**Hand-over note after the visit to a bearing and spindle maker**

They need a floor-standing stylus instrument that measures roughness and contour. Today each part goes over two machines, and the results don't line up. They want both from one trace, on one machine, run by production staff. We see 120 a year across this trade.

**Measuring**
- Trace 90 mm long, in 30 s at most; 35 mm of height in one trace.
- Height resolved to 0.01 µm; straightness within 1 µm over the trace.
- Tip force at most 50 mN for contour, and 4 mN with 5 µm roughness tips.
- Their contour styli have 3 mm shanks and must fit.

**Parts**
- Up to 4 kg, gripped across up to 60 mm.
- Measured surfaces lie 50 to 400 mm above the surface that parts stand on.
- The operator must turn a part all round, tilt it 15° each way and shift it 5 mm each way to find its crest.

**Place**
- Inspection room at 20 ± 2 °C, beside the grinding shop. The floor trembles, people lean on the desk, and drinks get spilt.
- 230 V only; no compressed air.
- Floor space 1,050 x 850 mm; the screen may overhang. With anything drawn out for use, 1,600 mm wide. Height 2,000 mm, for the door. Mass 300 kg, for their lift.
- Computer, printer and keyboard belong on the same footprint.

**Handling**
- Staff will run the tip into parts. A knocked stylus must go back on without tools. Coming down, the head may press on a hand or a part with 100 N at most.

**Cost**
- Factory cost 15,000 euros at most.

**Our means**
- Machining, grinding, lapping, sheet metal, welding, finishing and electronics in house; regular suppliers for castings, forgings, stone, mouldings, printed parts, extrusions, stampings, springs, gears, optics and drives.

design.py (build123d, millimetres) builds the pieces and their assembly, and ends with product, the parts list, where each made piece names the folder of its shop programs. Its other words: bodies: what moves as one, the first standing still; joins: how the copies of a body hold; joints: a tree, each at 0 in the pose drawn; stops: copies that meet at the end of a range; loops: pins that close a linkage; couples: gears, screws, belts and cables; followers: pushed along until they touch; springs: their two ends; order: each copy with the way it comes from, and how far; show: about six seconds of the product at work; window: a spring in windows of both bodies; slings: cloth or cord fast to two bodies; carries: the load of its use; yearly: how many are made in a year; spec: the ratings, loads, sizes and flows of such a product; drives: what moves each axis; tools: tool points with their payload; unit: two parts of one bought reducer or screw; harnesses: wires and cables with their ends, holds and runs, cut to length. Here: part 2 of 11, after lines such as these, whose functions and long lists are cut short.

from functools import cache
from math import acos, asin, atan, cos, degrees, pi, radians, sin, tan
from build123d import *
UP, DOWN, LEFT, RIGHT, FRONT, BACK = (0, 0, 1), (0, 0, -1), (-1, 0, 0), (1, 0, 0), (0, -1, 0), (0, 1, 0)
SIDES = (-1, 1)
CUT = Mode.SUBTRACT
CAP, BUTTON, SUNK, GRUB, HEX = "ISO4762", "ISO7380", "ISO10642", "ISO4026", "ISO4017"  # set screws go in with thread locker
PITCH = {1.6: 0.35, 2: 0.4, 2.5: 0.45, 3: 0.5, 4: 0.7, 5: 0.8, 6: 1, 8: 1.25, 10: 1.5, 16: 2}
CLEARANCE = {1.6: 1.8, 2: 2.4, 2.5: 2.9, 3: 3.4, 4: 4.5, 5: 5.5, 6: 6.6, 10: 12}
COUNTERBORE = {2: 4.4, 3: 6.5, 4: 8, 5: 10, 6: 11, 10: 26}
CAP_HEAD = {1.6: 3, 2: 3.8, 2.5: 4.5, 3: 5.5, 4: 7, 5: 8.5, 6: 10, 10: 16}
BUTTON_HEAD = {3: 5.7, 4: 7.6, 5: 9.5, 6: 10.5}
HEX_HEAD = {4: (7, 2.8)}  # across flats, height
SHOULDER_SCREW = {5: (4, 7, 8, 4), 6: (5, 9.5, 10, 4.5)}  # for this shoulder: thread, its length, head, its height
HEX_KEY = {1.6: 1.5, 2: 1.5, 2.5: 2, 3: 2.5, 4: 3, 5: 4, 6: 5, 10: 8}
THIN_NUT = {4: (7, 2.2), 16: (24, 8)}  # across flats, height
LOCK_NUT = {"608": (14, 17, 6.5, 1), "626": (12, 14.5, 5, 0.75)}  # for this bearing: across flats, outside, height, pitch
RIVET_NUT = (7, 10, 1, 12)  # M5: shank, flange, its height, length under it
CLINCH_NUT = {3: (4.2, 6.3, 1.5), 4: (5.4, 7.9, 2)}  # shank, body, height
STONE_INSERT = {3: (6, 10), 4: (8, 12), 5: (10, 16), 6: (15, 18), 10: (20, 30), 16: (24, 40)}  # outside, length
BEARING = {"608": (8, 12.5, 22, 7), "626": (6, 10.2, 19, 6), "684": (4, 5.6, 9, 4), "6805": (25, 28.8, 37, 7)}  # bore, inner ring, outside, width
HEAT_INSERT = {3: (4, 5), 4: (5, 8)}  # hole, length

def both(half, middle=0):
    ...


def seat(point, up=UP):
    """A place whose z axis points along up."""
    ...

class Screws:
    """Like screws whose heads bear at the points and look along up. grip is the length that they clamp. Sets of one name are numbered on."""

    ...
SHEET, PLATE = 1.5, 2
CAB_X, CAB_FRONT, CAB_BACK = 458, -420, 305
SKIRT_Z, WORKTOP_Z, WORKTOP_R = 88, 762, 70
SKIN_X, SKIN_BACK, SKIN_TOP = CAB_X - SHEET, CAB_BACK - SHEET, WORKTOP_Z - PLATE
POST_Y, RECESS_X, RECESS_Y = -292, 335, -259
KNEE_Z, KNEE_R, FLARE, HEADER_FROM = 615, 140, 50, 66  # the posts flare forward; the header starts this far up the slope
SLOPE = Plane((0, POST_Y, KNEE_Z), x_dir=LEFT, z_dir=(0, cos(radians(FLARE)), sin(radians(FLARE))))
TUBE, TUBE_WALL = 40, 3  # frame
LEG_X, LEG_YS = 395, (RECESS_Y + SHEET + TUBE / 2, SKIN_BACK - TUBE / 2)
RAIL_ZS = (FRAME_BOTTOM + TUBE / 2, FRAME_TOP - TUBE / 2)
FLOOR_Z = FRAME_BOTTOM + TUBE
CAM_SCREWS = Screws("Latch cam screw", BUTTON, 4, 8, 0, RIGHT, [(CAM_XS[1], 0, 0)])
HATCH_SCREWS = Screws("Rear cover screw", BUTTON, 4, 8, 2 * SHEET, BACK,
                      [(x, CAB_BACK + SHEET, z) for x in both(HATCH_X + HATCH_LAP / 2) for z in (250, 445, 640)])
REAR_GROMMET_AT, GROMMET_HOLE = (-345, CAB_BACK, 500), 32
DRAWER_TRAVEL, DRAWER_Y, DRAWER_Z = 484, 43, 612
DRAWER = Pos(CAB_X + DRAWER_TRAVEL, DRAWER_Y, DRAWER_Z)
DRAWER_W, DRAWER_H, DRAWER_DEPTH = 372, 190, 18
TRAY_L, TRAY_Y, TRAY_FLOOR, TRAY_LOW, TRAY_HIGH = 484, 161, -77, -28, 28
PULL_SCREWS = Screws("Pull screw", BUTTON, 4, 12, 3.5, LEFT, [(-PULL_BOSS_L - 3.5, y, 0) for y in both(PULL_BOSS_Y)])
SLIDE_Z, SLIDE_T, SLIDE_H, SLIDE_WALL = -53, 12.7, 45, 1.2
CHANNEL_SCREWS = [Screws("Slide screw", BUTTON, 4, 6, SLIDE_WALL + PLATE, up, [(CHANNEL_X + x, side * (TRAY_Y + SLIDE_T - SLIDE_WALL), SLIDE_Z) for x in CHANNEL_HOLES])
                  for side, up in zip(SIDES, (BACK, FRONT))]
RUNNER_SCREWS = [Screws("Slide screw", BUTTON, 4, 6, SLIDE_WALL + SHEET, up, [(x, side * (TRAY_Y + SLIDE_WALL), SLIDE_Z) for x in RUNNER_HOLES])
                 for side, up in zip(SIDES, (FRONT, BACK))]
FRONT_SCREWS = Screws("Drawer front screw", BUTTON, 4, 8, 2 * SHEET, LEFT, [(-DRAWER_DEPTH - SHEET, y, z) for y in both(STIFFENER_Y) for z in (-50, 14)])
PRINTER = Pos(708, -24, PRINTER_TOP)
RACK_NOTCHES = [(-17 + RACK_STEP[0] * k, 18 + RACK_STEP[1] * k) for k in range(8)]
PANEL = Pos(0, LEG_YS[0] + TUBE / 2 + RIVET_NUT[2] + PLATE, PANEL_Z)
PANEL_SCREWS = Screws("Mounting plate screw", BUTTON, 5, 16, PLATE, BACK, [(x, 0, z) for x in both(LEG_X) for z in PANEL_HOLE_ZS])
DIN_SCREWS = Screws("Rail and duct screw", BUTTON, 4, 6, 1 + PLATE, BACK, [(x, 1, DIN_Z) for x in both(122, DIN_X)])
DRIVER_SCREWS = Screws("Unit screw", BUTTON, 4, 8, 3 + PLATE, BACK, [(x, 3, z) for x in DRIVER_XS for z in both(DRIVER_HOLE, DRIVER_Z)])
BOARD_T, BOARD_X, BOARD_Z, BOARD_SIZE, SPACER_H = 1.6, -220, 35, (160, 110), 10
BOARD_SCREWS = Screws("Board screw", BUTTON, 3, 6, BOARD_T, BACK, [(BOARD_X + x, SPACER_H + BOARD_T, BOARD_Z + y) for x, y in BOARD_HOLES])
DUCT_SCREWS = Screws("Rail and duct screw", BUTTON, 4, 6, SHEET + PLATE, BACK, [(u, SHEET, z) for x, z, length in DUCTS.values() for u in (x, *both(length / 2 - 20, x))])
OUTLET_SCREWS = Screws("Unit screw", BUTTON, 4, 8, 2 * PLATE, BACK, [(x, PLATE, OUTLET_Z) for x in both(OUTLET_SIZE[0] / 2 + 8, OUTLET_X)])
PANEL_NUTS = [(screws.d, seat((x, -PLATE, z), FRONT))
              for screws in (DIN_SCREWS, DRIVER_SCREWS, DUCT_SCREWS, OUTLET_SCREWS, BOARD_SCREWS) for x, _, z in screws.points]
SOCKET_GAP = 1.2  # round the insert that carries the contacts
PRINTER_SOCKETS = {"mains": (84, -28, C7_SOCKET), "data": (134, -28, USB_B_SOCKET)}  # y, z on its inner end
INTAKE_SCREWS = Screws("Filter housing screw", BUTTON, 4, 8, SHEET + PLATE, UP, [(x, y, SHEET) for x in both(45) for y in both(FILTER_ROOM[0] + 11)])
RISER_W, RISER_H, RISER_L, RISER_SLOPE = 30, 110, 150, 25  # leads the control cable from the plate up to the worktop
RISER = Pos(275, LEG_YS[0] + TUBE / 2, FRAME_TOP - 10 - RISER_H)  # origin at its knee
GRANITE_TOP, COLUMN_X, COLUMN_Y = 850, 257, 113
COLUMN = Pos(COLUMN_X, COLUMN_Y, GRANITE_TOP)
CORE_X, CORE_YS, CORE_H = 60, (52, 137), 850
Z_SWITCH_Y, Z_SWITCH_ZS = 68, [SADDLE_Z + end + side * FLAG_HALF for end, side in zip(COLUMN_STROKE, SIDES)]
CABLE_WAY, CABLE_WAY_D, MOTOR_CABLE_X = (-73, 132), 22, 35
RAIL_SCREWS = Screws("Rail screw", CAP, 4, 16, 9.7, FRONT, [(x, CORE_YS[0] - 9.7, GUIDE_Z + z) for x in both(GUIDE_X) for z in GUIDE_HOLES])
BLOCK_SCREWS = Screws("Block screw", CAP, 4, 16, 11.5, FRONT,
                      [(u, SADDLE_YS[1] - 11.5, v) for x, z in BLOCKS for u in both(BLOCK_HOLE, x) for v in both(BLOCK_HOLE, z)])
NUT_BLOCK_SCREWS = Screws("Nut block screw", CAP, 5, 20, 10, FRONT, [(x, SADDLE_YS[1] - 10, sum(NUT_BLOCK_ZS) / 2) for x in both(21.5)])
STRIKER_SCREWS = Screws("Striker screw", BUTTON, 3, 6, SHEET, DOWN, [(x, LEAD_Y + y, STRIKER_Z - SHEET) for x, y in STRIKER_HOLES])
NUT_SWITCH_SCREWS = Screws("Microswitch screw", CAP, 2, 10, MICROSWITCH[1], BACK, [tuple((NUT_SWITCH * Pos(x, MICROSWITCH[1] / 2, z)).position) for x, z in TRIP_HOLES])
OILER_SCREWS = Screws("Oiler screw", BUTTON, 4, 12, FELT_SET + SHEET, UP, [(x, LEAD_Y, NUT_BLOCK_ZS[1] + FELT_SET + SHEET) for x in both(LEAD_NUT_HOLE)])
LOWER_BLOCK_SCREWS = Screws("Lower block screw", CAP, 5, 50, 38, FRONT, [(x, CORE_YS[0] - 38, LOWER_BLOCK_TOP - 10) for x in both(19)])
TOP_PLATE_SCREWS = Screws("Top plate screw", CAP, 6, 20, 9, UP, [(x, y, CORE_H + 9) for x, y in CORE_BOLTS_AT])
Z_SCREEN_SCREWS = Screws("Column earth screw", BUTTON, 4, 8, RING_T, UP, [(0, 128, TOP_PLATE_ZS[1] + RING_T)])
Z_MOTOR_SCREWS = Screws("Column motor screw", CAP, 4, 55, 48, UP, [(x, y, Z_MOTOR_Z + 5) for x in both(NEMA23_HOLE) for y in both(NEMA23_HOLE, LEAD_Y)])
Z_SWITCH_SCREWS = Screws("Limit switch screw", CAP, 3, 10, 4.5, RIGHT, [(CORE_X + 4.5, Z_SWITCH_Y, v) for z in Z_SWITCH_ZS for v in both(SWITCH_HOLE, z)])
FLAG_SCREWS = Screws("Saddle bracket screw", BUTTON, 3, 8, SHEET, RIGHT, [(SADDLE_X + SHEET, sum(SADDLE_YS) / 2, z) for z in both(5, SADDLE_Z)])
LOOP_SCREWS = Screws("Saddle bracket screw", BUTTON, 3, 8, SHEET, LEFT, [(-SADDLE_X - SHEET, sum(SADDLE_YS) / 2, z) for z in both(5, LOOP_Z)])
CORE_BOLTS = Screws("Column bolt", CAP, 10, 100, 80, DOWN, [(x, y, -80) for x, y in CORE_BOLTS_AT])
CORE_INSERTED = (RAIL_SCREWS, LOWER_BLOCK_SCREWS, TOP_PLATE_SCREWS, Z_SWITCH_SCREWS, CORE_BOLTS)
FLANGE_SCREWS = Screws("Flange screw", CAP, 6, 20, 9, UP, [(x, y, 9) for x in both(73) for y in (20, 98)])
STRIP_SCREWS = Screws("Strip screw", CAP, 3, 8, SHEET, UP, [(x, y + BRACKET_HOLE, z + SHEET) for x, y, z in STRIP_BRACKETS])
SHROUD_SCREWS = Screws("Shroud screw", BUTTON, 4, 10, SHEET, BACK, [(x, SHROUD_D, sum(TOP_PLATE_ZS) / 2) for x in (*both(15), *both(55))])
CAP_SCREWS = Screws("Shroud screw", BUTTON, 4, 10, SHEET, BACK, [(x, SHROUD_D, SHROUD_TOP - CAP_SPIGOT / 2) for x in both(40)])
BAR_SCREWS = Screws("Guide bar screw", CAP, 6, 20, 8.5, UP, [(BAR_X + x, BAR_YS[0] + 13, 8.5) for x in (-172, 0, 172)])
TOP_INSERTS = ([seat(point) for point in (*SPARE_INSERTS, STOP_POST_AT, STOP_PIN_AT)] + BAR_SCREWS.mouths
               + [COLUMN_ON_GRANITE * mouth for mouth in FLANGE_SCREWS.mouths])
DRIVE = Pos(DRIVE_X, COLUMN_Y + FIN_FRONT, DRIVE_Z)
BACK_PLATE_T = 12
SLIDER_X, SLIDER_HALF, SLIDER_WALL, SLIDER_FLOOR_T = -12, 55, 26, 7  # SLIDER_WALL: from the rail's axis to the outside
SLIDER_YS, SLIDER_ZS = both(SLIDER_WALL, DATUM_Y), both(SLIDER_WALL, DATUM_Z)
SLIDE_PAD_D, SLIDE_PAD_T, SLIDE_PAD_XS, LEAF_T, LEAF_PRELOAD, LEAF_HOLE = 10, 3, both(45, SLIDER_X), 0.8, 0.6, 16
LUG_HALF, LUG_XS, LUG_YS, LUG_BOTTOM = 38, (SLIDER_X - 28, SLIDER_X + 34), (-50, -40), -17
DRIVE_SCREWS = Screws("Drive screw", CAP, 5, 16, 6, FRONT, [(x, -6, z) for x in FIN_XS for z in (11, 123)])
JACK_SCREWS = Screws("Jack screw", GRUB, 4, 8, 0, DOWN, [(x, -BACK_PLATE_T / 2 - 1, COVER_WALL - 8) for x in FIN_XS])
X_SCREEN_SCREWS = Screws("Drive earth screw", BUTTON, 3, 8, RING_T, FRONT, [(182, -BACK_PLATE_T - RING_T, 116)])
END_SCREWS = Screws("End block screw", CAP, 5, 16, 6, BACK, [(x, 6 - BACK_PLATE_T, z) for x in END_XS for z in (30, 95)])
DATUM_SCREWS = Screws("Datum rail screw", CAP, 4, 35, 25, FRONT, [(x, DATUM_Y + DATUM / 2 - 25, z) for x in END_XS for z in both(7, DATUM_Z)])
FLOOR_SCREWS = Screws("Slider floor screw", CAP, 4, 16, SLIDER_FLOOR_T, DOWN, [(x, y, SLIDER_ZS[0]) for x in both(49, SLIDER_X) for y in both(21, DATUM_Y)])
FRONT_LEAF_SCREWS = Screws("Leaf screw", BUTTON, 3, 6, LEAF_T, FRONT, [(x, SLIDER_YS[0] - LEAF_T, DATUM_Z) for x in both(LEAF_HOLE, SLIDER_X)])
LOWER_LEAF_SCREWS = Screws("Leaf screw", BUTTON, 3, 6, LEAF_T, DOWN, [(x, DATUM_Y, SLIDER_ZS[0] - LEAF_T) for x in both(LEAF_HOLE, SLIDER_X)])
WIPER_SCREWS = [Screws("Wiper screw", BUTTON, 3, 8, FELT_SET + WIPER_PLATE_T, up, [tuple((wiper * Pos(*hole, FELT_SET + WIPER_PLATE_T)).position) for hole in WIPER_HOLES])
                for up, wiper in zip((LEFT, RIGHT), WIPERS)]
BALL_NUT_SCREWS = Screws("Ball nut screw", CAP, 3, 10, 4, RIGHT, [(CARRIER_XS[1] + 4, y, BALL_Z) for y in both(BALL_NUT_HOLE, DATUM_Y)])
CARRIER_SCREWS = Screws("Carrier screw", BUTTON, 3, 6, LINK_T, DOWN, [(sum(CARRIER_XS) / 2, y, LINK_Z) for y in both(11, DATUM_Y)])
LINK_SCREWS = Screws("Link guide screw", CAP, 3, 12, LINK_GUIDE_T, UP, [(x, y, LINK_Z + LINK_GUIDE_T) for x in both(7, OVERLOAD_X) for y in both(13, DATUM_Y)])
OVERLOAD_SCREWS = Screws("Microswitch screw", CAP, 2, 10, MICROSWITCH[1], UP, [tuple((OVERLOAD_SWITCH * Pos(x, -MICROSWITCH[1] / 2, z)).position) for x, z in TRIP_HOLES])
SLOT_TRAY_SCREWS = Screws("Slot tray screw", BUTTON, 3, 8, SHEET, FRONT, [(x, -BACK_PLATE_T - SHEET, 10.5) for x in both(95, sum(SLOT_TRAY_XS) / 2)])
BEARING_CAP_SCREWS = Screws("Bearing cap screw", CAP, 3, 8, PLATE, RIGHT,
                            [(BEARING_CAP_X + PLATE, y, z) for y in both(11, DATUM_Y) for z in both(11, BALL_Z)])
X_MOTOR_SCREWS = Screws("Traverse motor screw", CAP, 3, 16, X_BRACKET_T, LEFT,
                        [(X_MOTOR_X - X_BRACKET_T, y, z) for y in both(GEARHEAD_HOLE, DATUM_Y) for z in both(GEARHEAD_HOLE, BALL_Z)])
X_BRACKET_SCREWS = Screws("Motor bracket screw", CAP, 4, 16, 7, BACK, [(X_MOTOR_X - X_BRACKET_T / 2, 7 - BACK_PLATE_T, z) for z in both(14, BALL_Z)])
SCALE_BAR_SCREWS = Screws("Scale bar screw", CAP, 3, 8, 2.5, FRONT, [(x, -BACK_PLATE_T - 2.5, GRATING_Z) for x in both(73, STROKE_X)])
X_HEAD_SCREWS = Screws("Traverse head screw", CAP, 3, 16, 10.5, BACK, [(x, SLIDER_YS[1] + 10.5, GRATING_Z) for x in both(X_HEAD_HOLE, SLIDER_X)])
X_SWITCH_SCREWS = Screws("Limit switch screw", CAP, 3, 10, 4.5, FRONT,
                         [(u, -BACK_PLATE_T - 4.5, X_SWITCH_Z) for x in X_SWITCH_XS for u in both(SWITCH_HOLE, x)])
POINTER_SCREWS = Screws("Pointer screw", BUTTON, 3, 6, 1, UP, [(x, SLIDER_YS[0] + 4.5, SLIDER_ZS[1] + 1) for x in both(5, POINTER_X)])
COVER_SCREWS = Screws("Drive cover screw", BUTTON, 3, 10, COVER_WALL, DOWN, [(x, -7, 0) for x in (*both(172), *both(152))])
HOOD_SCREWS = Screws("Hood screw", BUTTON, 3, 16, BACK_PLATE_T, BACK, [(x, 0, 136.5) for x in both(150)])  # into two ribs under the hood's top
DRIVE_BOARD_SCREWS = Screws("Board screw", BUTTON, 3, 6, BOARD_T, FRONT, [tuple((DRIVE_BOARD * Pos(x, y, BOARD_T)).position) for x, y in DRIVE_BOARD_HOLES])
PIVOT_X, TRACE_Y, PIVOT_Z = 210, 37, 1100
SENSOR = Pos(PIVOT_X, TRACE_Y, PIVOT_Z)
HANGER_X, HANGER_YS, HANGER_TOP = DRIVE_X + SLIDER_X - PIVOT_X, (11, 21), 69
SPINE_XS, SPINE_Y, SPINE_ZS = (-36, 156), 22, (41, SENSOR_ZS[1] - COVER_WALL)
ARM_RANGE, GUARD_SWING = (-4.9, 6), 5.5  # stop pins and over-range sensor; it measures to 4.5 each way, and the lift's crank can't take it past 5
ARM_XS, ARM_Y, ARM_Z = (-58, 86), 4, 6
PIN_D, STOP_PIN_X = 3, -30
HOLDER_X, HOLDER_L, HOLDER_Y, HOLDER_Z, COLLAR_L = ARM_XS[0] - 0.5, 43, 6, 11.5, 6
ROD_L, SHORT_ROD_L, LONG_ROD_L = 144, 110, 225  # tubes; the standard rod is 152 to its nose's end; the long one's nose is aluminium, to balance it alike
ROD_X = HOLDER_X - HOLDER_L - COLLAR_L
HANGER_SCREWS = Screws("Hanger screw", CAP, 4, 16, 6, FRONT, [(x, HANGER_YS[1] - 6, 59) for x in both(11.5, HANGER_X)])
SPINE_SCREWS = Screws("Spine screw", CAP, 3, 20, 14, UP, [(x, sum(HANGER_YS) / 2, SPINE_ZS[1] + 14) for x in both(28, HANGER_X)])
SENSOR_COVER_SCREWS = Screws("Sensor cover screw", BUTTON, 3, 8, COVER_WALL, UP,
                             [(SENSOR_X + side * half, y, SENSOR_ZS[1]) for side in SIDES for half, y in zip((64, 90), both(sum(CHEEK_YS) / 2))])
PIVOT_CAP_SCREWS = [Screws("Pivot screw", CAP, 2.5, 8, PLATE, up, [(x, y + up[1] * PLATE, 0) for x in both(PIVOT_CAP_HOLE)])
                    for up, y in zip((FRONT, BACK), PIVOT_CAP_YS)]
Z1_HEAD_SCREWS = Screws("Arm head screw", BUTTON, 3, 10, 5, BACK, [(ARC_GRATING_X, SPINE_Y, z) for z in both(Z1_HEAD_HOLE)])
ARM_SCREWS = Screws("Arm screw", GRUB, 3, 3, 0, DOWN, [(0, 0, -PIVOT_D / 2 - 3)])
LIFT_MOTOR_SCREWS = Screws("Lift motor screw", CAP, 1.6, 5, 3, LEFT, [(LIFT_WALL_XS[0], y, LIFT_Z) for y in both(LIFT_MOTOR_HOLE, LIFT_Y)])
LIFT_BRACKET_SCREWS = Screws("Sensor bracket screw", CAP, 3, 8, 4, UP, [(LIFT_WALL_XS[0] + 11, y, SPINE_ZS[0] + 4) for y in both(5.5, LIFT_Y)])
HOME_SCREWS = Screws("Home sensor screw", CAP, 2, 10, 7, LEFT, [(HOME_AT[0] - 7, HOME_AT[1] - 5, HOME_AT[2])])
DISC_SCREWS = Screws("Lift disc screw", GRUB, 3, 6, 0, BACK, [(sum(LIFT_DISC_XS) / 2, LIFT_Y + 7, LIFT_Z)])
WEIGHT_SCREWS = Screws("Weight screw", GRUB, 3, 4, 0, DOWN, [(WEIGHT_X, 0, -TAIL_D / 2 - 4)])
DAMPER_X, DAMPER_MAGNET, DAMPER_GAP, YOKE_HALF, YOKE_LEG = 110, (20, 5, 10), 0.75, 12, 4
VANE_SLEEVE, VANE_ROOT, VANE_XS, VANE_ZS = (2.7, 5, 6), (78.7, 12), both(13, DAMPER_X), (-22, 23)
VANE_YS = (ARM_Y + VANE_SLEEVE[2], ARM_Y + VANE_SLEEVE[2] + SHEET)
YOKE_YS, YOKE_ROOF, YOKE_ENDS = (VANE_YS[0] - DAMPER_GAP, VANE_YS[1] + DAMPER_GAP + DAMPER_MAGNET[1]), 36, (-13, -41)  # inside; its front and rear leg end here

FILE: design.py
DAMPER_MAGNETS = [Pos(DAMPER_X, YOKE_YS[1] - DAMPER_MAGNET[1] / 2, z) for z in both(DAMPER_MAGNET[2] / 2 + 0.1)]  # one north, one south to the vane
VANE_SCREWS = Screws("Vane screw", CAP, 2.5, 12, VANE_YS[1] - ARM_Y, BACK, [(82.5, VANE_YS[1], z) for z in both(8)])
YOKE_SCREWS = Screws("Sensor bracket screw", CAP, 3, 8, 4, UP, [(x, sum(YOKE_YS) / 2, SPINE_ZS[0] + 4) for x in both(7, DAMPER_X)])
FORK_SLOT, FORK_ZS, FORK_FLANGE = (5, 4), (-8, 2), (10, 2)  # the over-range sensor, from its beam: past the range the vane's lower edge breaks it, with no force
RANGE_SENSOR = Pos(DAMPER_X, sum(VANE_YS) / 2, round(VANE_ZS[0] / cos(radians(GUARD_SWING)) - DAMPER_X * tan(radians(GUARD_SWING)), 1))
FORK_HALF = YOKE_YS[1] - RANGE_SENSOR.position.Y
RANGE_SCREWS = Screws("Range sensor screw", CAP, 2, 6, FORK_FLANGE[1], FRONT, [tuple((RANGE_SENSOR * Pos(x, FORK_HALF - FORK_FLANGE[1], -4)).position) for x in both(7)])
SENSOR_BOARD_X, SENSOR_BOARD_Y, SENSOR_BOARD_Z, SENSOR_BOARD_SIZE, SENSOR_BOARD_HOLES = 36, -5, 35, (42, 32), ((-12, 11.5), (16, -11.5))
SENSOR_BOARD_SCREWS = Screws("Sensor board screw", BUTTON, 3, 12, BOARD_T + SPINE_ZS[0] - SENSOR_BOARD_Z, DOWN,
                             [(SENSOR_BOARD_X + x, SENSOR_BOARD_Y - y, SENSOR_BOARD_Z - BOARD_T) for x, y in SENSOR_BOARD_HOLES])
WIRE_WAY_Y, LINK_WAY, LEAD_WAY_X, LEAD_WAY_D = sum(HANGER_YS) / 2, (13, 6), HANGER_X - 20, 7  # they pass the plugs of the sensor's wires and of the traverse read head
LUG_WIRE_Z = 9

# Rods: the one in use, and eight on the rack with their holders lying flat. Each has its origin at the tube's root and points to its own -x.
ROD_ROOTS = ((-21, 180, 90), (54, 0, 90), (51, 0, -90), (-21, 180, 90), (49, 0, 90), (62, 0, 0), (102, 0, 0), (66, 0, 90))  # x on the printer, turn, roll
RODS = [SENSOR * Pos(ROD_X, 0, 0)] + [PRINTER * Pos(x, y, z) * Rot(0, 0, turn) * Rot(roll, 0, 0) for (x, turn, roll), (y, z) in zip(ROD_ROOTS, RACK_NOTCHES)]
ROD_LENGTHS = (ROD_L, SHORT_ROD_L, SHORT_ROD_L, SHORT_ROD_L, ROD_L, SHORT_ROD_L, SHORT_ROD_L, ROD_L, LONG_ROD_L)
ROD_ENDS = [rod * Pos(-length, 0, 0) for rod, length in zip(RODS, ROD_LENGTHS)]
HELD_RODS, CONTOUR_RODS, BORE_RODS = (0, 1, 2, 3, 4, 5, 8), (0, 6, 7), (1, 2, 3, 5)  # every rod ends in a stem that fits any holder
NOSED_RODS, LONG_ROD = (*CONTOUR_RODS, 4), 8
LONG_STYLUS_ROD, LONG_STYLUS_DROP = 7, 42  # leaves 38 under its rod, for steep shoulders
CONTOUR_STYLI = {"Contour stylus": (0, 6), "Long contour stylus": (LONG_STYLUS_ROD,)}
DIAMOND_ROD, DIAMOND_L, LONG_DIAMOND_ROD, LONG_DIAMOND_L = 3, 6, 5, 10  # one enters a bore of 6, the other keeps its tube 4.5 clear of a long face
DIAMONDS = {"Diamond stylus": [DIAMOND_ROD], "Long diamond stylus": [LONG_DIAMOND_ROD]}
TUBED_RODS = {length: [k for k, own in enumerate(ROD_LENGTHS) if own == length] for length in ROD_LENGTHS}
HOLDERS = [RODS[k] * Pos(COLLAR_L + HOLDER_L, 0, 0) for k in HELD_RODS]
STEM_D, STEM_L, DIAMOND_X, DIAMOND_HOLE, NOSE_SCREW = 3, 30, -35, 1.05, (GRUB, 2.5, 3)
SHANK_D, SHANK_L, SHANK_PLAY, HOLDER_SCREW = 5, 12, 0.02, (GRUB, 3, 3)
NOTCH_W, NOTCH_DEPTH, NOTCH_SLOPE = 4, 0.5, 8  # on this slanted flat the screw sets the stylus upright, and draws the shoulder tight
NOTCH = Pos(NOTCH_DEPTH - SHANK_D / 2, 0, COLLAR_L + SHANK_L / 2) * Rot(0, -NOTCH_SLOPE, 0)
HOLDER_SCREW_SEAT = seat((SHANK_L / 2 - HOLDER_L, NOTCH_DEPTH - SHANK_D / 2 - 0.38 * HOLDER_SCREW[1] * tan(radians(NOTCH_SLOPE)) - HOLDER_SCREW[2], 0), FRONT)
TIPWARD, ROOTWARD = seat((0, 0, 0), LEFT), seat((0, 0, 0), RIGHT)

# ---------------------------------------------------------------- Fixtures: origin on the granite, on the turntable's axis
FIXTURE = Pos(-98, TRACE_Y, GRANITE_TOP)  # against the guide rod, its axis lies under the trace
TABLE_X, TABLE_Y, TABLE_R, TABLE_TRAVEL = 124, 88, 8, 6
SOLE_H, BED_TOP, TABLE_ZS = 11, 25, (25.5, 44)
TABLE_PLAN = [(-TABLE_X, -TABLE_Y, TABLE_R), (TABLE_X, -TABLE_Y, TABLE_R), (TABLE_X, TABLE_Y, TABLE_R), (-TABLE_X, TABLE_Y, TABLE_R)]
EAR_X, T_SLOT_X, T_THROAT, T_HEAD, T_HEAD_ZS, TABLE_LINES = 148, 106, 6, 11, (35, 40), (40, 50)
BED_CHAMFER, TABLE_CHAMFER, LINE_W, LINE_DEPTH = 0.4, 1, 1, 0.5
WAY_X, WAY_W, WAY_HOLE_X, WAY_L, WAY_ZS, WAY_HOLES = 45, 9, 5.5, 100, (21, 29), (*both(37.5), *both(12.5))  # crossed roller ways
ADJUSTER_XS, KEY_WELL = (WAY_X + WAY_W + 1, WAY_X + WAY_W + 9), (21, 16)  # three ways lie against shoulders; set screws preload the fourth
MIC_Z, MIC_PITCH, MIC_ANVIL_Y, MIC_BRACKET_X, MIC_BRACKET_T, MIC_BRACKET_ZS = 27, 0.5, -62, 13.5, 12, (19, 36)
LUG_Y, LUG_SIZE, SPRING_Z, SPRING_D, SPRING_L, SPRING_WIRE, SPRING_FREE = 22, 14, 19.5, 8, 40, 1, 58  # return spring
LUG_PLAY = 0.1  # a side, in the table top's pocket
ROTARY_D, ROTARY_FLOOR, ROTARY_TOP, TURNTABLE_TOP, HUB_D = 134, 54, 69, 80, 18
DRUM_D, DRUM_FLOOR = 72, 56.7  # the turntable runs and is locked on this drum
FINE_Y, FINE_Z, FINE_SWING, STEM_HALF, FINE_BOSS_X = -59, 59.5, 5, 5, 18
FINE_TRAVEL, PLUNGER_L, PLUNGER_D, CLAMP_RING_D = 5, 32, 11.5, 88
END_PLAY = 0.2  # the turntable rests by its weight, and its retainer runs this far under the bearing
THRUST_BORE = 70  # outside it the clamp ring bears on the base, greased
RING_NECK_D, RING_ROOM_D, HOLD_DOWN_D, HOLD_DOWN_Z = 80, 92, 106, FINE_Z + STEM_HALF + 0.1  # a ring screwed into the base holds the clamp ring down
HOLD_DOWN_HOLE = 35
STEM_REACH, LOCK_WINDOW = 62, (20, 10)  # the clamp ring's stem ends behind the window
MICROMETER, FINE_MICROMETER = FIXTURE * seat((0, -TABLE_Y, MIC_Z), FRONT), FIXTURE * seat((FINE_BOSS_X, FINE_Y, FINE_Z), RIGHT)
FINE_PLUNGER = FIXTURE * seat((-FINE_BOSS_X, FINE_Y, FINE_Z), LEFT)
MIC_SIZES = (6.5, 10, MIC_BRACKET_T, 13, 17.5, MIC_ANVIL_Y + TABLE_Y, 63)  # spindle, stem, its length, sleeve, thimble, reach, length
FINE_MIC_SIZES = (3.5, 6, 7, 10, 13, FINE_BOSS_X - STEM_HALF, 47)
MIC_DIVISIONS, MIC_FLUTES = 50, 36
LOCK_D, LOCK_THREAD, LOCK_NECK, LOCK_HEAD, LOCK_HEAD_D = 6, (52, 64), 71, (77, 89), 17  # from the turntable's axis
LOCK_ROD_D, LOCK_ROD_FROM = 4.8, DRUM_D / 2 - 0.03  # the screw presses this rod on the drum
TURN_TICKS = [(k, 3 if k % 5 else 5) for k in range(360)]  # degrees, length
TILT_TICKS = [(k, 3 if k % 5 else 5) for k in range(-29, 30)]
TURN_INDEX_ZS, TILT_INDEX_L = (FINE_Z + LOCK_WINDOW[1] / 2 - 1, ROTARY_TOP), 6
HALF_TURNS = [FIXTURE * Rot(0, 0, turn) for turn in (0, 180)]
TILT_Z, TILT_R, TILT_Y, TILT_SWING = 201, 85, 44, 20
DOVETAIL_R, DOVETAIL_YS, DOVETAIL_LIP, DOVETAIL_FLOOR, DOVETAIL_PLAY = 92, (16, 20), 18, 95, 0.05
CRADLE_X, CRADLE_ZS, CRADLE_END = 50, (137, 147), 30
TILT_END = degrees(acos((TILT_Z - CRADLE_ZS[1]) / TILT_R)) - TILT_SWING  # the base's horns stop the vise
WORM_MODULE, WHEEL_TEETH, WORM_D, WORM_HALF, WORM_SHAFT_D, BACKLASH = 1, 196, 12, 16, 6, 0.15
LEAD_ANGLE = degrees(asin(WORM_MODULE / WORM_D))
AXIAL_MODULE = WORM_MODULE / cos(radians(LEAD_ANGLE))
WHEEL_R, WORM_LEAD, WORM_NECK_D = AXIAL_MODULE * WHEEL_TEETH / 2, pi * AXIAL_MODULE, 9.2
WORM_Z, WORM_HUB_L, SEGMENT_Y, SEGMENT_TOP, SEGMENT_END = TILT_Z - WHEEL_R - WORM_D / 2, 8, 4, 120, 25
SEGMENT_SEAT, SEGMENT_SLOT, SEGMENT_SLOT_R = SEGMENT_Y + 0.05, SEGMENT_Y + 0.5, WHEEL_R + 2 * WORM_MODULE
WORM_FACE, FLAT_L, FLAT_DEPTH = WORM_HALF - 6, 6, 0.5
WORM_CREST_D = WORM_D + 2 * WORM_MODULE
WORM_CHAMFER = (WORM_CREST_D - WORM_NECK_D) / 2  # down to the necks, so that the thread's ends are blunt
TILT_KNOB_X, TILT_KNOB_D, TILT_KNOB_GRIP, TILT_KNOB_BORE = ROTARY_D / 2 + 1, 18, (9, 21), 15
TILT_X, WORM_BUSH_D, WORM_BUSH_L, WORM_BUSH_SPOT, WORM_FLANGE_D, WORM_FLANGE_T = 64, 10, 22, 4.5, 19, 3.98  # the knobs are set against the flanges, which take the worm's thrust
TILT_LOCK = seat((0, DOVETAIL_YS[1] - LOCK_ROD_FROM, TILT_Z - DOVETAIL_R), BACK)  # from behind, a second lock screw and rod wedge the cradle in its dovetail
LOCKS = [seat((0, 0, FINE_Z), FRONT), TILT_LOCK]
SOLE_SCREWS = Screws("Sole screw", CAP, 5, 12, 4, DOWN, [(x, y, SOLE_H - 4) for x in both(100) for y in both(65)])
FIXED_WAY_SCREWS = Screws("Fixed way screw", CAP, 4, 10, 5, DOWN, [(x, y, WAY_ZS[0] - 5) for x in both(WAY_X + WAY_HOLE_X) for y in WAY_HOLES])
MOVING_WAY_SCREWS = Screws("Moving way screw", CAP, 4, 12, 7, UP, [(x, y, WAY_ZS[1] + 7) for x in both(WAY_X - WAY_HOLE_X) for y in WAY_HOLES])
ADJUSTER_SCREWS = Screws("Adjuster screw", CAP, 4, 10, 5, DOWN, [(sum(ADJUSTER_XS) / 2, y, WAY_ZS[0] - 5) for y in both(25)])
PRELOAD_SCREWS = Screws("Preload screw", GRUB, 4, 8, 0, RIGHT, [(WAY_X + WAY_W + 8, y, sum(WAY_ZS) / 2) for y in WAY_HOLES])
MIC_BRACKET_SCREWS = Screws("Micrometer bracket screw", CAP, 3, 10, 4, DOWN, [(x, MIC_BRACKET_T / 2 - TABLE_Y, MIC_BRACKET_ZS[0] - 4) for x in both(9.5)])
LUG_SCREWS = Screws("Spring lug screw", CAP, 4, 16, 9, UP, [(0, LUG_Y, TABLE_ZS[0] + 2 + 9)])
MIC_STEM_SCREWS = Screws("Micrometer stem screw", GRUB, 3, 3, 0, DOWN, [(0, MIC_BRACKET_T / 2 - TABLE_Y, MIC_Z - MIC_SIZES[1] / 2 - 3)])
FINE_STEM_SCREWS = Screws("Fine stem screw", GRUB, 3, 8, 0, DOWN, [(x, FINE_Y, FINE_Z - FINE_MIC_SIZES[1] / 2 - 8) for x in both(FINE_BOSS_X - 3.5)])
T_NUT_X, SPANNER_ROOM = 60, 16  # hexagon heads, which a spanner reaches under the turntable
T_NUT_SCREWS = Screws("T-nut screw", HEX, 4, 16, 8.5, UP, [(x, 0, TABLE_ZS[1] + 8) for x in both(T_NUT_X)])
ROTARY_BEARING_Z = ROTARY_FLOOR - BEARING["6805"][3]
RETAINER_SCREWS = Screws("Retainer screw", SUNK, 3, 10, 2.5, DOWN, [(x, 0, ROTARY_BEARING_Z - END_PLAY - 2.5) for x in both(4.5)])
HOLD_DOWN_SCREWS = Screws("Hold-down screw", BUTTON, 3, 8, PLATE, UP, [(x, y, HOLD_DOWN_Z + PLATE) for x in both(HOLD_DOWN_HOLE) for y in both(HOLD_DOWN_HOLE)])
TILT_BASE_SCREWS = Screws("Tilt base screw", CAP, 4, 16, 6, DOWN, [(x, y, TURNTABLE_TOP - 6) for x in both(30) for y in both(30)])
SEGMENT_SCREWS = Screws("Segment screw", CAP, 3, 25, 19, UP, [(x, 0, SEGMENT_TOP + 19) for x in both(15)])
WORM_SCREWS = Screws("Worm screw", GRUB, 3, 3, 0, DOWN, [(WORM_HALF + WORM_HUB_L / 2, 0, WORM_Z - WORM_SHAFT_D / 2 - 2.5)])
TILT_KNOB_SCREWS = Screws("Tilt knob screw", GRUB, 3, 5, 0, DOWN, [(x, 0, WORM_Z - WORM_SHAFT_D / 2 + FLAT_DEPTH - 5) for x in both(TILT_KNOB_X + 4)])
WORM_BUSH_SCREWS = Screws("Worm bush screw", GRUB, 3, 5, 0, UP, [(x, 0, WORM_Z + WORM_BUSH_D / 2 + 5 - 0.02) for x in both(TILT_X - 5)])

# Vise: origin in the middle of its sole
VISE_SHIFT = -7
VISE = FIXTURE * Pos(VISE_SHIFT, 0, CRADLE_ZS[1])
VISE_X, VISE_Y, VISE_H, VISE_BED = 77.5, 24, 49, 24
VISE_POST_X, FIXED_JAW_X, JAW_XS = -54.5, 53.5, (-26, 11)
VISE_SLOT, KEEPER_SLOT, KEEPER_Z, SIDE_GROOVE_ZS = 6, 11, 10, (7, 17)

VISE_SCREW_Z, VISE_SCREW_D, VISE_ROOT_D, VISE_PITCH, VISE_KNOB_X = 35, 14, 10, 4, -135  # Tr14x4
VISE_NUT_D, VISE_NUT_BORE, VISE_NUT_MOUTH, VISE_NUT_FLANGE, VISE_TIP_D, VISE_TIP_L = 19, VISE_ROOT_D + 0.3, 15, 2.5, 9, 12
VISE_NUT_X, VISE_NUT_WEB, VISE_NUT_TIGHT = (VISE_POST_X - VISE_X) / 2, 3.5, 0.02  # the slot under the screw's post leaves this web
POST_ROOF = VISE_SCREW_Z - VISE_NUT_D / 2 - VISE_NUT_WEB
VISE_NUT_SCREWS = Screws("Vise nut screw", GRUB, 4, 4, 0, DOWN, [(VISE_NUT_X, 0, POST_ROOF + VISE_NUT_WEB + FLAT_DEPTH - 4)])  # on a flat of the nut
TONGUE_Y, TONGUE_R, JAW_RECESS_D = VISE_SLOT - 0.03, 1, 18
GRIP_HOLES, GRIP_HOLE_D, GRIP_HOLE_DEPTH = [seat((x, side * VISE_Y, 37), (0, side, 0)) for side in SIDES for x in both(66)], 6, 10
JAW_RANGE = (VISE_POST_X + VISE_NUT_FLANGE - JAW_XS[0], FIXED_JAW_X - JAW_XS[1])
JAW_PIN_AT, KNOB_PIN_X = (JAW_XS[0] + 6, 4.25, VISE_BED + 1.1), VISE_KNOB_X - 8
TIP_GROOVE, TIP_GROOVE_D = both(PIN_D / 2 + 0.1, JAW_PIN_AT[0]), 2 * JAW_PIN_AT[1] - PIN_D - 0.1
VISE_KNOB_D, VISE_KNOB_GRIP, VISE_KNOB_HUB_D, VISE_KNOB_BORE, TOMMY_D, TOMMY_DEPTH = 37, (-17.5, -33.5), 25, -21, 7, 8
TOMMY_HOLES = [Rot(0, 0, 30 + 60 * k) * seat((VISE_KNOB_D / 2, 0, sum(VISE_KNOB_GRIP) / 2), RIGHT) for k in range(6)]
SIDE_GROOVE_L, SIDE_GROOVE_D, SIDE_GROOVE_Y, SIDE_GROOVE_R = 130, 32, VISE_Y + 11, 1.5  # the track of a disc cutter
KEEPER_SCREWS = Screws("Keeper screw", CAP, 4, 12, 5, DOWN, [(x, 0, KEEPER_Z - 5.05) for x in (JAW_XS[0] + 14, JAW_XS[1] - 7)])
TOE_Y, TOE_H = VISE_Y + 4.5, 12
TOE_SCREWS = Screws("Toe clamp screw", CAP, 4, 20, TOE_H, UP, [(0, y, CRADLE_ZS[1] + TOE_H) for y in both(TOE_Y)])
VISE_AXIS, JAW_PIN_L, KNOB_PIN_L = VISE * seat((0, 0, VISE_SCREW_Z), RIGHT), 18, 24
STANDARD = VISE * Pos(7, 9, VISE_H)  # calibration standard, lying across the jaws
STANDARD_BALL_AT, STANDARD_BALL_D, STANDARD_STEP_X, STANDARD_SOLE, STANDARD_LIP_ZS = (45, 0, 14.5), 10, 38, 6, (11, 15)
STANDARD_R, STANDARD_HALF = 1.5, 12  # its inside corners are round for the quench

# ---------------------------------------------------------------- Desk
MAT_XS, MAT_YS, MAT_T = (-324, 288), (-362, -194), 1.5
KEYBOARD, KEY_PITCH = Pos(-194, -275, WORKTOP_Z + MAT_T), 19
MOUSE = Pos(109, -277, WORKTOP_Z + MAT_T)
CONTROL_X, CONTROL_Y, CONTROL_FOOT_H = 260, -235, 10
CONTROL = Pos(CONTROL_X, CONTROL_Y, WORKTOP_Z + CONTROL_FOOT_H + PLATE)  # origin under the shell's rim
CONTROL_H, CONTROL_DECK, FOIL_T, DECK_UNDER = 43, 42.5, 0.5, 39.5
CONTROL_PLAN = [(-72, -52, 20), (72, -52, 20), (89, 0, 120), (92, 43, 14), (-92, 43, 14), (-89, 0, 120)]
CONTROL_FEET = [(x, -39) for x in both(59)] + [(x, 30) for x in both(79)]
CONTROL_WEIGHT_T = 10  # a steel plate inside holds the box down against the joystick
CONTROL_WEIGHT_SCREWS = Screws("Control weight screw", BUTTON, 4, 8, PLATE, DOWN, [(x, -8, -PLATE) for x in both(68)])
JOYSTICK_AT, STOP_AT, LAMP_AT, DEVICE_HOLE = (-34, -2, CONTROL_DECK), (60, 18, CONTROL_DECK), (39, -16, CONTROL_DECK), 16.2
JOYSTICK_HOLE, JOYSTICK_SWING, STOP_STROKE, LAMP_BEZEL_H, LAMP_L, LAMP_LUG_PITCH = 17.5, 20, 4, 7, 28, 8
BUSH_Y, BUSH_HOLE, CONTROL_CABLE_D = 25, 12, 5.4  # the cable leaves through the base
CONTROL_BOARD, CONTROL_BOARD_SIZE, CONTROL_BOARD_HOLES = seat((8, -6, 32.5), DOWN), (34, 66), [(x, y) for x in both(12) for y in both(28)]
CONTROL_BOARD_SCREWS = Screws("Board screw", BUTTON, 3, 6, BOARD_T, DOWN, [tuple((CONTROL_BOARD * Pos(x, y, BOARD_T)).position) for x, y in CONTROL_BOARD_HOLES])
CONTROL_SCREWS = Screws("Control base screw", BUTTON, 4, 10, PLATE, DOWN, [(x, y, -PLATE) for half, y in ((38, -45), (45, 36)) for x in both(half)])
JOYSTICK_SCREWS = Screws("Joystick screw", CAP, 3, 6, CONTROL_DECK - DECK_UNDER, DOWN,
                         [(x, y, DECK_UNDER) for x in both(JOYSTICK_HOLE, JOYSTICK_AT[0]) for y in both(JOYSTICK_HOLE, JOYSTICK_AT[1])])

POLE_X, POLE_Y, POLE_D, POLE_ZS, POLE_CLIP_Z, POLE_COLLAR_Z = -399, 330, 35, (595, 1112), 822, 1014
POLE = Pos(POLE_X, POLE_Y, 0)
POLE_HOLE_X, POLE_HOLE_ZS, POLE_PAD = 34, (610, 680), (28, 10, 94)  # two pads on the rear leg take the pole's screws
POLE_SCREWS = Screws("Pole screw", BUTTON, 6, 16, 4 + SHEET, BACK, [(x, CAB_BACK + 4 - POLE_Y, z) for x in both(POLE_HOLE_X, -LEG_X - POLE_X) for z in POLE_HOLE_ZS])
POLE_COLLAR = POLE * Pos(0, 0, POLE_COLLAR_Z)
COLLAR_SCREWS = Screws("Collar screw", BUTTON, 6, 20, 11, FRONT, [(-33, -10, -24)])
ARM_OFFSET, LINK_L, LOWER_RISE, UPPER_RISE, HEAD_L = 38, 190, 84, 196, 48
LOWER_ARM = POLE_COLLAR * Pos(ARM_OFFSET, 0, 0) * Rot(0, 0, 55)
UPPER_ARM = LOWER_ARM * Pos(LINK_L, 0, LOWER_RISE) * Rot(0, 0, 158)
MONITOR_HEAD = UPPER_ARM * Pos(LINK_L - 8, 0, UPPER_RISE) * Rot(0, 0, 167)  # the screen looks along its -y
MONITOR = MONITOR_HEAD * Pos(0, -HEAD_L, 0)
MONITOR_W, MONITOR_H, MONITOR_T, VESA = 508, 290, 42, 100
VIDEO_SOCKET, MAINS_SOCKET, FERRITE_ZS = MONITOR * Pos(-87, -15, -66), MONITOR * Pos(60, -15, -66), (-135, -97)
CLIP_EYE = POLE * Pos(30, 0, POLE_CLIP_Z)
VESA_SCREWS = Screws("Monitor screw", BUTTON, 4, 10, 3, BACK, [(x, 3 - HEAD_L, z) for x in both(VESA / 2) for z in both(VESA / 2)])

# ---------------------------------------------------------------- Cable tie mounts, with the cable along their y
Z_TIE_ZS = (125, 245, 365, 485, 595, 695, 840)
TIES = {
    "Wall": {name: seat((x, SKIN_BACK, z), FRONT) for name, x, z in (
        ("video wall", REAR_GROMMET_AT[0] - 12, 400), ("monitor wall", REAR_GROMMET_AT[0] + 12, 400), ("wall low", 325, 340), ("wall high", 325, 470))},
    "Floor": {name: Pos(x, y, FLOOR_Z + PLATE) * Rot(0, 0, turn) for name, x, y, turn in (
        ("signals", -110, -70, 90), ("floor left", 0, -70, 90), ("floor front", 110, -70, 90), ("floor corner", 215, -55, 125),
        ("floor middle", 255, 10, 0), ("floor rear", 255, 130, 0),
        ("monitor 1", -200, 255, 90), ("monitor 2", -95, 255, 90), ("monitor 3", 10, 255, 90), ("monitor 4", 110, 195, 30), ("monitor 5", 135, 80, 0),
        ("monitor 6", 145, -5, 0), ("video floor", -150, 220, 90),
        ("printer mains", 195, -5, 0), ("printer data", 190, 175, 0), ("inlet rear", 325, 130, 0), ("inlet front", 350, -90, 0))},
    "Frame": {"frame": seat((COLUMN_X + CABLE_WAY[0], LEG_YS[1] - TUBE / 2, RAIL_ZS[1] - 5), FRONT)},
    "Riser": {"under desk": RISER * seat((0, PLATE, 65), BACK),
              **{f"riser {k}": RISER * Rot(0, 90 - RISER_SLOPE, 0) * seat((0, PLATE, z), BACK) for k, z in enumerate((20 - RISER_L, -50), 1)}},
    "Panel": {f"panel {k}": PANEL * seat((x, 0, 160), BACK) * Rot(0, 0, turn) for k, (x, turn) in enumerate(((-155, 90), (-45, 90), (35, 90 - RISER_SLOPE)), 1)},
    "Tray": {f"tray {name}": seat(((DRAWER * Pos(-DRAWER_DEPTH - TRAY_L, 0)).position.X, PRINTER.position.Y + y, DRAWER_Z + SLIDE_Z), LEFT)
             for name, (y, _, _) in PRINTER_SOCKETS.items()},
    "Column": {"loop": COLUMN * seat((-CORE_X, 127, 465), LEFT),
               **{f"switch {k}": COLUMN * seat((CORE_X, 118, z), RIGHT) for k, z in enumerate(Z_SWITCH_ZS, 1)},
               **{f"{axis} {k}": COLUMN * seat((x, CORE_YS[1], z), BACK)
                  for axis, x, zs in (("x", 5, (220, 350, 480)), ("z", MOTOR_CABLE_X, Z_TIE_ZS)) for k, z in enumerate(zs, 1)}},
    "Drive": {f"drive {k}": DRIVE * seat((x, -BACK_PLATE_T, z), FRONT) * Rot(0, 0, 90) for k, (x, z) in enumerate(((6, 131), (115, 124)), 1)},
    "Slider": {"slider": DRIVE * seat((SLIDE_PAD_XS[1], SLIDER_YS[0], 61), FRONT),
               "lug": DRIVE * seat((SLIDER_X + 15, LUG_YS[0], LUG_WIRE_Z), FRONT) * Rot(0, 0, 90)},
}


# ================================================================ Features, used inside BuildPart
def slab(xs, ys, zs, mode=Mode.ADD):
    """A box between pairs of coordinates."""
    with Locations(tuple(sum(span) / 2 for span in (xs, ys, zs))):
        Box(*(abs(span[1] - span[0]) for span in (xs, ys, zs)), mode=mode)


def across(axis, at):
    """The sketch plane square to an axis. Its coordinates are (y, z), (x, z) or (x, y)."""
    return {"x": Plane.YZ.offset(at), "y": Plane.XZ.offset(-at), "z": Plane.XY.offset(at)}[axis]


def push(sketch, axis, span, mode=Mode.ADD):
    """Extrudes a flat sketch along an axis, between two coordinates."""
    extrude(across(axis, min(span)) * sketch, abs(span[1] - span[0]), dir={"x": RIGHT, "y": BACK, "z": UP}[axis], mode=mode)


def outline(points):
    """A sketch through corners (u, v) or (u, v, radius)."""
    with BuildSketch() as sketch:
        Polygon(*[point[:2] for point in points], align=None)
        for u, v, radius in [point for point in points if len(point) == 3]:
            fillet(sketch.vertices().sort_by_distance((u, v, 0))[0], radius)
    return sketch.sketch


def prism(axis, points, span, mode=Mode.ADD):
    push(outline(points), axis, span, mode)


def rounded(us, vs, radius):
    """The corners of a rounded rectangle, anticlockwise."""
    return [(us[0], vs[0], radius), (us[1], vs[0], radius), (us[1], vs[1], radius), (us[0], vs[1], radius)]


def rounds(axis, centres, d, span, mode=Mode.ADD):
    """Cylinders along an axis."""
    with BuildSketch() as sketch:
        with Locations(*centres):
            Circle(d / 2)
    push(sketch.sketch, axis, span, mode)


def slots(axis, centres, length, width, span, turn=0, mode=CUT):
    """Round-ended slots, cut along an axis."""
    with BuildSketch() as sketch:
        with Locations(*centres):
            SlotOverall(length, width, rotation=turn)
    push(sketch.sketch, axis, span, mode)


def turned(profile, place=Location(), mode=Mode.ADD, angles=(0, 360)):
    """Revolves corners (radius, height) about the z axis of a place."""
    revolve(place * Rot(0, 0, angles[0]) * (Plane.XZ * outline(profile)), Axis.Z.located(place), angles[1] - angles[0], mode=mode)


def stepped(start, *steps):
    """The profile of a solid shaft from its steps (diameter, end)."""
    profile, at = [(0, start)], start
    for d, end in steps:
        profile += [(d / 2, at), (d / 2, end)]
        at = end
    return profile + [(0, at)]


def hexagon(flats, span, mode=Mode.ADD):
    with BuildSketch() as sketch:
        RegularPolygon(flats / 2, 6, major_radius=False)
    push(sketch.sketch, "z", span, mode)


def corner(before, here, after):
    """The mitre that shifts a corner one unit to the left of its path, and whether the path turns left there."""
    ways = [(Vector(b[:2]) - Vector(a[:2])).normalized() for a, b in ((before, here), (here, after)) if a and b]
    first, last = (Vector(-way.Y, way.X) for way in (ways[0], ways[-1]))
    return (first + last) / (1 + first.dot(last)), first.cross(last).Z > 0


def inset(points, by):
    """An anticlockwise outline, moved inward."""
    moved = []
    for before, here, after in zip(points[-1:] + points[:-1], points, points[1:] + points[:1]):
        mitre, left = corner(before, here, after)
        moved.append((here[0] + mitre.X * by, here[1] + mitre.Y * by, *(r - by if left else r + by for r in here[2:])))
    return moved


def folded(axis, path, span, t=SHEET):
    """Bent sheet with one face on the path and its metal to the left. The inside radius is t, or a corner's third number."""
    near, far = [], []
    for before, here, after in zip([None] + path[:-1], path, path[1:] + [None]):
        mitre, left = corner(before, here, after)
        inside = [here[2] if len(here) == 3 else t] if before and after else []
        near.append((*here[:2], *(r + t * left for r in inside)))
        far.append((here[0] + mitre.X * t, here[1] + mitre.Y * t, *(r + t * (not left) for r in inside)))
    prism(axis, near + far[::-1], span)


def cut_edges(part, t=SHEET):
    """The edges along both faces of a sheet piece, but for round holes, which clinch nuts want sharp."""
    rims = [face for face in part.faces() if face.area < t * sum(edge.length for edge in face.edges()) / 2]
    edges = [edge for rim in rims for edge in rim.edges()]
    return [edge for edge in edges if edges.count(edge) == 1 and not edge.is_closed]


def bores(places, d, span):
    """Holes along the z axes of places."""
    with Locations(*[place * Pos(0, 0, sum(span) / 2) for place in places]):
        Cylinder(d / 2, abs(span[1] - span[0]), mode=CUT)


def clear(screws, sink=0, frame=Location()):
    """Clearance holes for screws, counterbored up to sink above their heads' seats."""
    places = [frame * place for place in screws.seats]
    bores(places, CLEARANCE[screws.d], (-screws.length, 0))
    if sink:
        bores(places, COUNTERBORE[screws.d], (0, sink))


def tap_at(places, d, length):
    """Tapped holes: the thread runs two pitches past the screw's tip, the drill two more."""
    bores(places, d, (-length - 2 * PITCH[d], 0))
    bores(places, d - PITCH[d], (-length - 4 * PITCH[d], 0))


def tap(screws, frame=Location()):
    places = [frame * place for place in screws.seats]
    if screws.kind == GRUB:
        bores(places, screws.d, (-screws.length - 1, 5))
    else:
        tap_at(places, screws.d, screws.length)


def insert_holes(places, d):
    """Holes in stone for bonded inserts, with 0.1 of glue a side."""
    outside, length = STONE_INSERT[d]
    bores(places, outside + 0.2, (-length, 0))


def heat_insert_holes(screws):
    hole, length = HEAT_INSERT[screws.d]
    bores(screws.mouths, hole, (-length - 2, 0))


def socket_mouth(place, size):
    """The gap that takes a plug's shell."""
    width, height, depth = size
    with BuildSketch(Plane(place), mode=Mode.PRIVATE) as gap:
        Rectangle(width, height)
        Rectangle(width - 2 * SOCKET_GAP, height - 2 * SOCKET_GAP, mode=CUT)
    extrude(gap.sketch, amount=-depth, mode=CUT)


def sockets(table, x, way):
    """The sockets (y, z, size) of a bought unit, in a face that looks along way * x."""
    for y, z, size in table.values():
        socket_mouth(Plane((x, y, z), x_dir=BACK, z_dir=(way, 0, 0)).location, size)


def helical_groove(section, lead, turns):
    """Cuts a right-hand groove about z. The section (radius, height) lies on +x; turns count leads from there."""
    path = Wire([Edge.make_helix(lead, lead, section[0][0])])
    one_turn = Solid.sweep((Plane.XZ * outline(section)).face(), path, is_frenet=True)
    for k in turns:
        add(Pos(0, 0, k * lead) * one_turn, mode=CUT, clean=False)


def on_slope(along, behind=0):
    """(y, z) of a point up the flare of the posts, and behind its outer face."""
    point = SLOPE.from_local_coords((0, along, behind))
    return (point.Y, point.Z)


def up_slope(y):
    """How far up the flare its outer face reaches y."""
    return (POST_Y - y) / sin(radians(FLARE))

def on_arc(radius, angle):
    """(x, z) of a point under the tilt axis, turned toward +x."""
    return (radius * sin(radians(angle)), TILT_Z - radius * cos(radians(angle)))


# ================================================================ Standard parts
@cache
def make_screw(kind, d, length):
    lead_in = min(0.12 * d, 0.6)
    shank = [(0, -length), (d / 2 - lead_in, -length), (d / 2, lead_in - length)]
    if kind == CAP:
        r, top, key = CAP_HEAD[d] / 2, d, HEX_KEY[d]
        head = [(d / 2, 0), (r, 0), (r, 0.9 * top), (r - 0.09 * d, top)]
    elif kind == BUTTON:
        r, top, key = BUTTON_HEAD[d] / 2, 0.55 * d, 0.62 * d
        head = [(d / 2, 0), (r, 0), (r, 0.15 * top), (0.8 * r, 0.7 * top, d / 2), (0.42 * r, top)]
    elif kind == SUNK:
        top, key, head = 0, 0.62 * d, [(d / 2, -0.62 * d), (1.12 * d, 0)]
    else:
        top, key, head = 0, d / 2, [(d / 2, 0)]
    with BuildPart() as screw:
        turned(shank + head + [(0, top)])
        if kind == HEX:
            hexagon(HEX_HEAD[d][0], (0, HEX_HEAD[d][1]))
        else:
            hexagon(key, (top - 0.42 * d, top), CUT)
    return screw.part


def make_shoulder_screw(d, length):
    """Its shoulder stands on z = 0."""
    thread, thread_l, head, head_h = SHOULDER_SCREW[d]
    with BuildPart() as screw:
        turned(stepped(-thread_l, (thread, 0), (d, length), (head, length + head_h)))
        chamfer([screw.edges().sort_by(Axis.Z)[k] for k in (0, -1)], 0.5)
        hexagon(d / 2, (length + head_h / 2, length + head_h), CUT)
    return screw.part


@cache
def make_ring(bore, outside, height):
    """A washer, sleeve or tube, standing on z = 0."""
    with BuildPart() as ring:
        turned([(bore / 2, 0), (outside / 2, 0), (outside / 2, height), (bore / 2, height)])
    return ring.part


@cache
def make_dowel(d, length):
    edge = d / 10
    with BuildPart() as dowel:
        turned([(0, 0), (d / 2 - edge, 0), (d / 2, edge), (d / 2, length - edge), (d / 2 - edge, length), (0, length)])
    return dowel.part


def make_spring_pin(d, length):
    """Slotted, as it sits in its hole; the slot looks along +y."""
    bore, edge = 0.6 * d, d / 10
    with BuildPart() as pin:
        turned([(bore / 2, 0), (d / 2 - edge, 0), (d / 2, 2 * edge), (d / 2, length - 2 * edge), (d / 2 - edge, length), (bore / 2, length)])
        slab(both(0.1), (0, d), (0, length), CUT)
    return pin.part


@cache
def make_disc(d, height):
    with BuildPart() as disc:
        rounds("z", [(0, 0)], d, (0, height))
    return disc.part


@cache
def make_ball(d):
    with BuildPart() as ball:
        Sphere(d / 2)
    return ball.part


@cache
def make_thin_nut(d):
    flats, height = THIN_NUT[d]
    with BuildPart() as nut:
        hexagon(flats, (0, height))
        edge = 0.1 * d
        turned([(d / 2, 0), (flats / 2, 0), (0.58 * flats, edge), (0.58 * flats, height - edge), (flats / 2, height), (d / 2, height)], mode=Mode.INTERSECT)
    return nut.part


@cache
def make_nylon_nut():
    """M4, with a nylon insert."""
    with BuildPart() as nut:
        hexagon(THIN_NUT[4][0], (0, 3.2))
        turned([(0, 0), (3.3, 0), (3.3, 3.2), (2.8, 5), (0, 5)])
        Hole(2)
    return nut.part


def make_lock_nut(number):
    """Its boss bears on the bearing's inner ring; a set screw in one flat presses a brass pad on the thread."""
    (bore, ring, _, _), (flats, outside, height, _) = BEARING[number], LOCK_NUT[number]
    with BuildPart() as nut:
        turned(stepped(0, (ring - 1, 1), (outside, height)))
        slab(both(flats / 2), both(flats / 2), (0, height), Mode.INTERSECT)
        rounds("x", [(0, height - 2)], 3, (flats / 2 - 0.5, flats / 2), CUT)
        Hole(bore / 2)
    return nut.part


@cache
def make_rivet_nut():
    """Its flange lies on z = 0. The bulge behind the wall is left off"""
    shank, flange, height, length = RIVET_NUT
    with BuildPart() as nut:
        turned(stepped(-length, (shank, 0), (flange, height)))
        Hole(PANEL_SCREWS.d / 2)
    return nut.part


@cache
def make_clinch_nut(d):
    shank, body, height = CLINCH_NUT[d]
    with BuildPart() as nut:
        turned(stepped(-0.9, (shank, 0), (body, height)))
        Hole(d / 2)
    return nut.part


def clinch_nuts(module, screws):
    """Clinch nuts on the far face of the sheet that the screws go through."""
    return [module * mouth * Rot(180, 0, 0) * make_clinch_nut(screws.d) for mouth in screws.mouths]


@cache
def make_heat_insert(thread):
    outside, length = HEAT_INSERT[thread]
    with BuildPart() as insert:
        rounds("z", [(0, 0)], outside, (-length, 0))
        Hole(thread / 2)
    return insert.part


def heat_inserts(module, screws):
    return [module * mouth * make_heat_insert(screws.d) for mouth in screws.mouths]
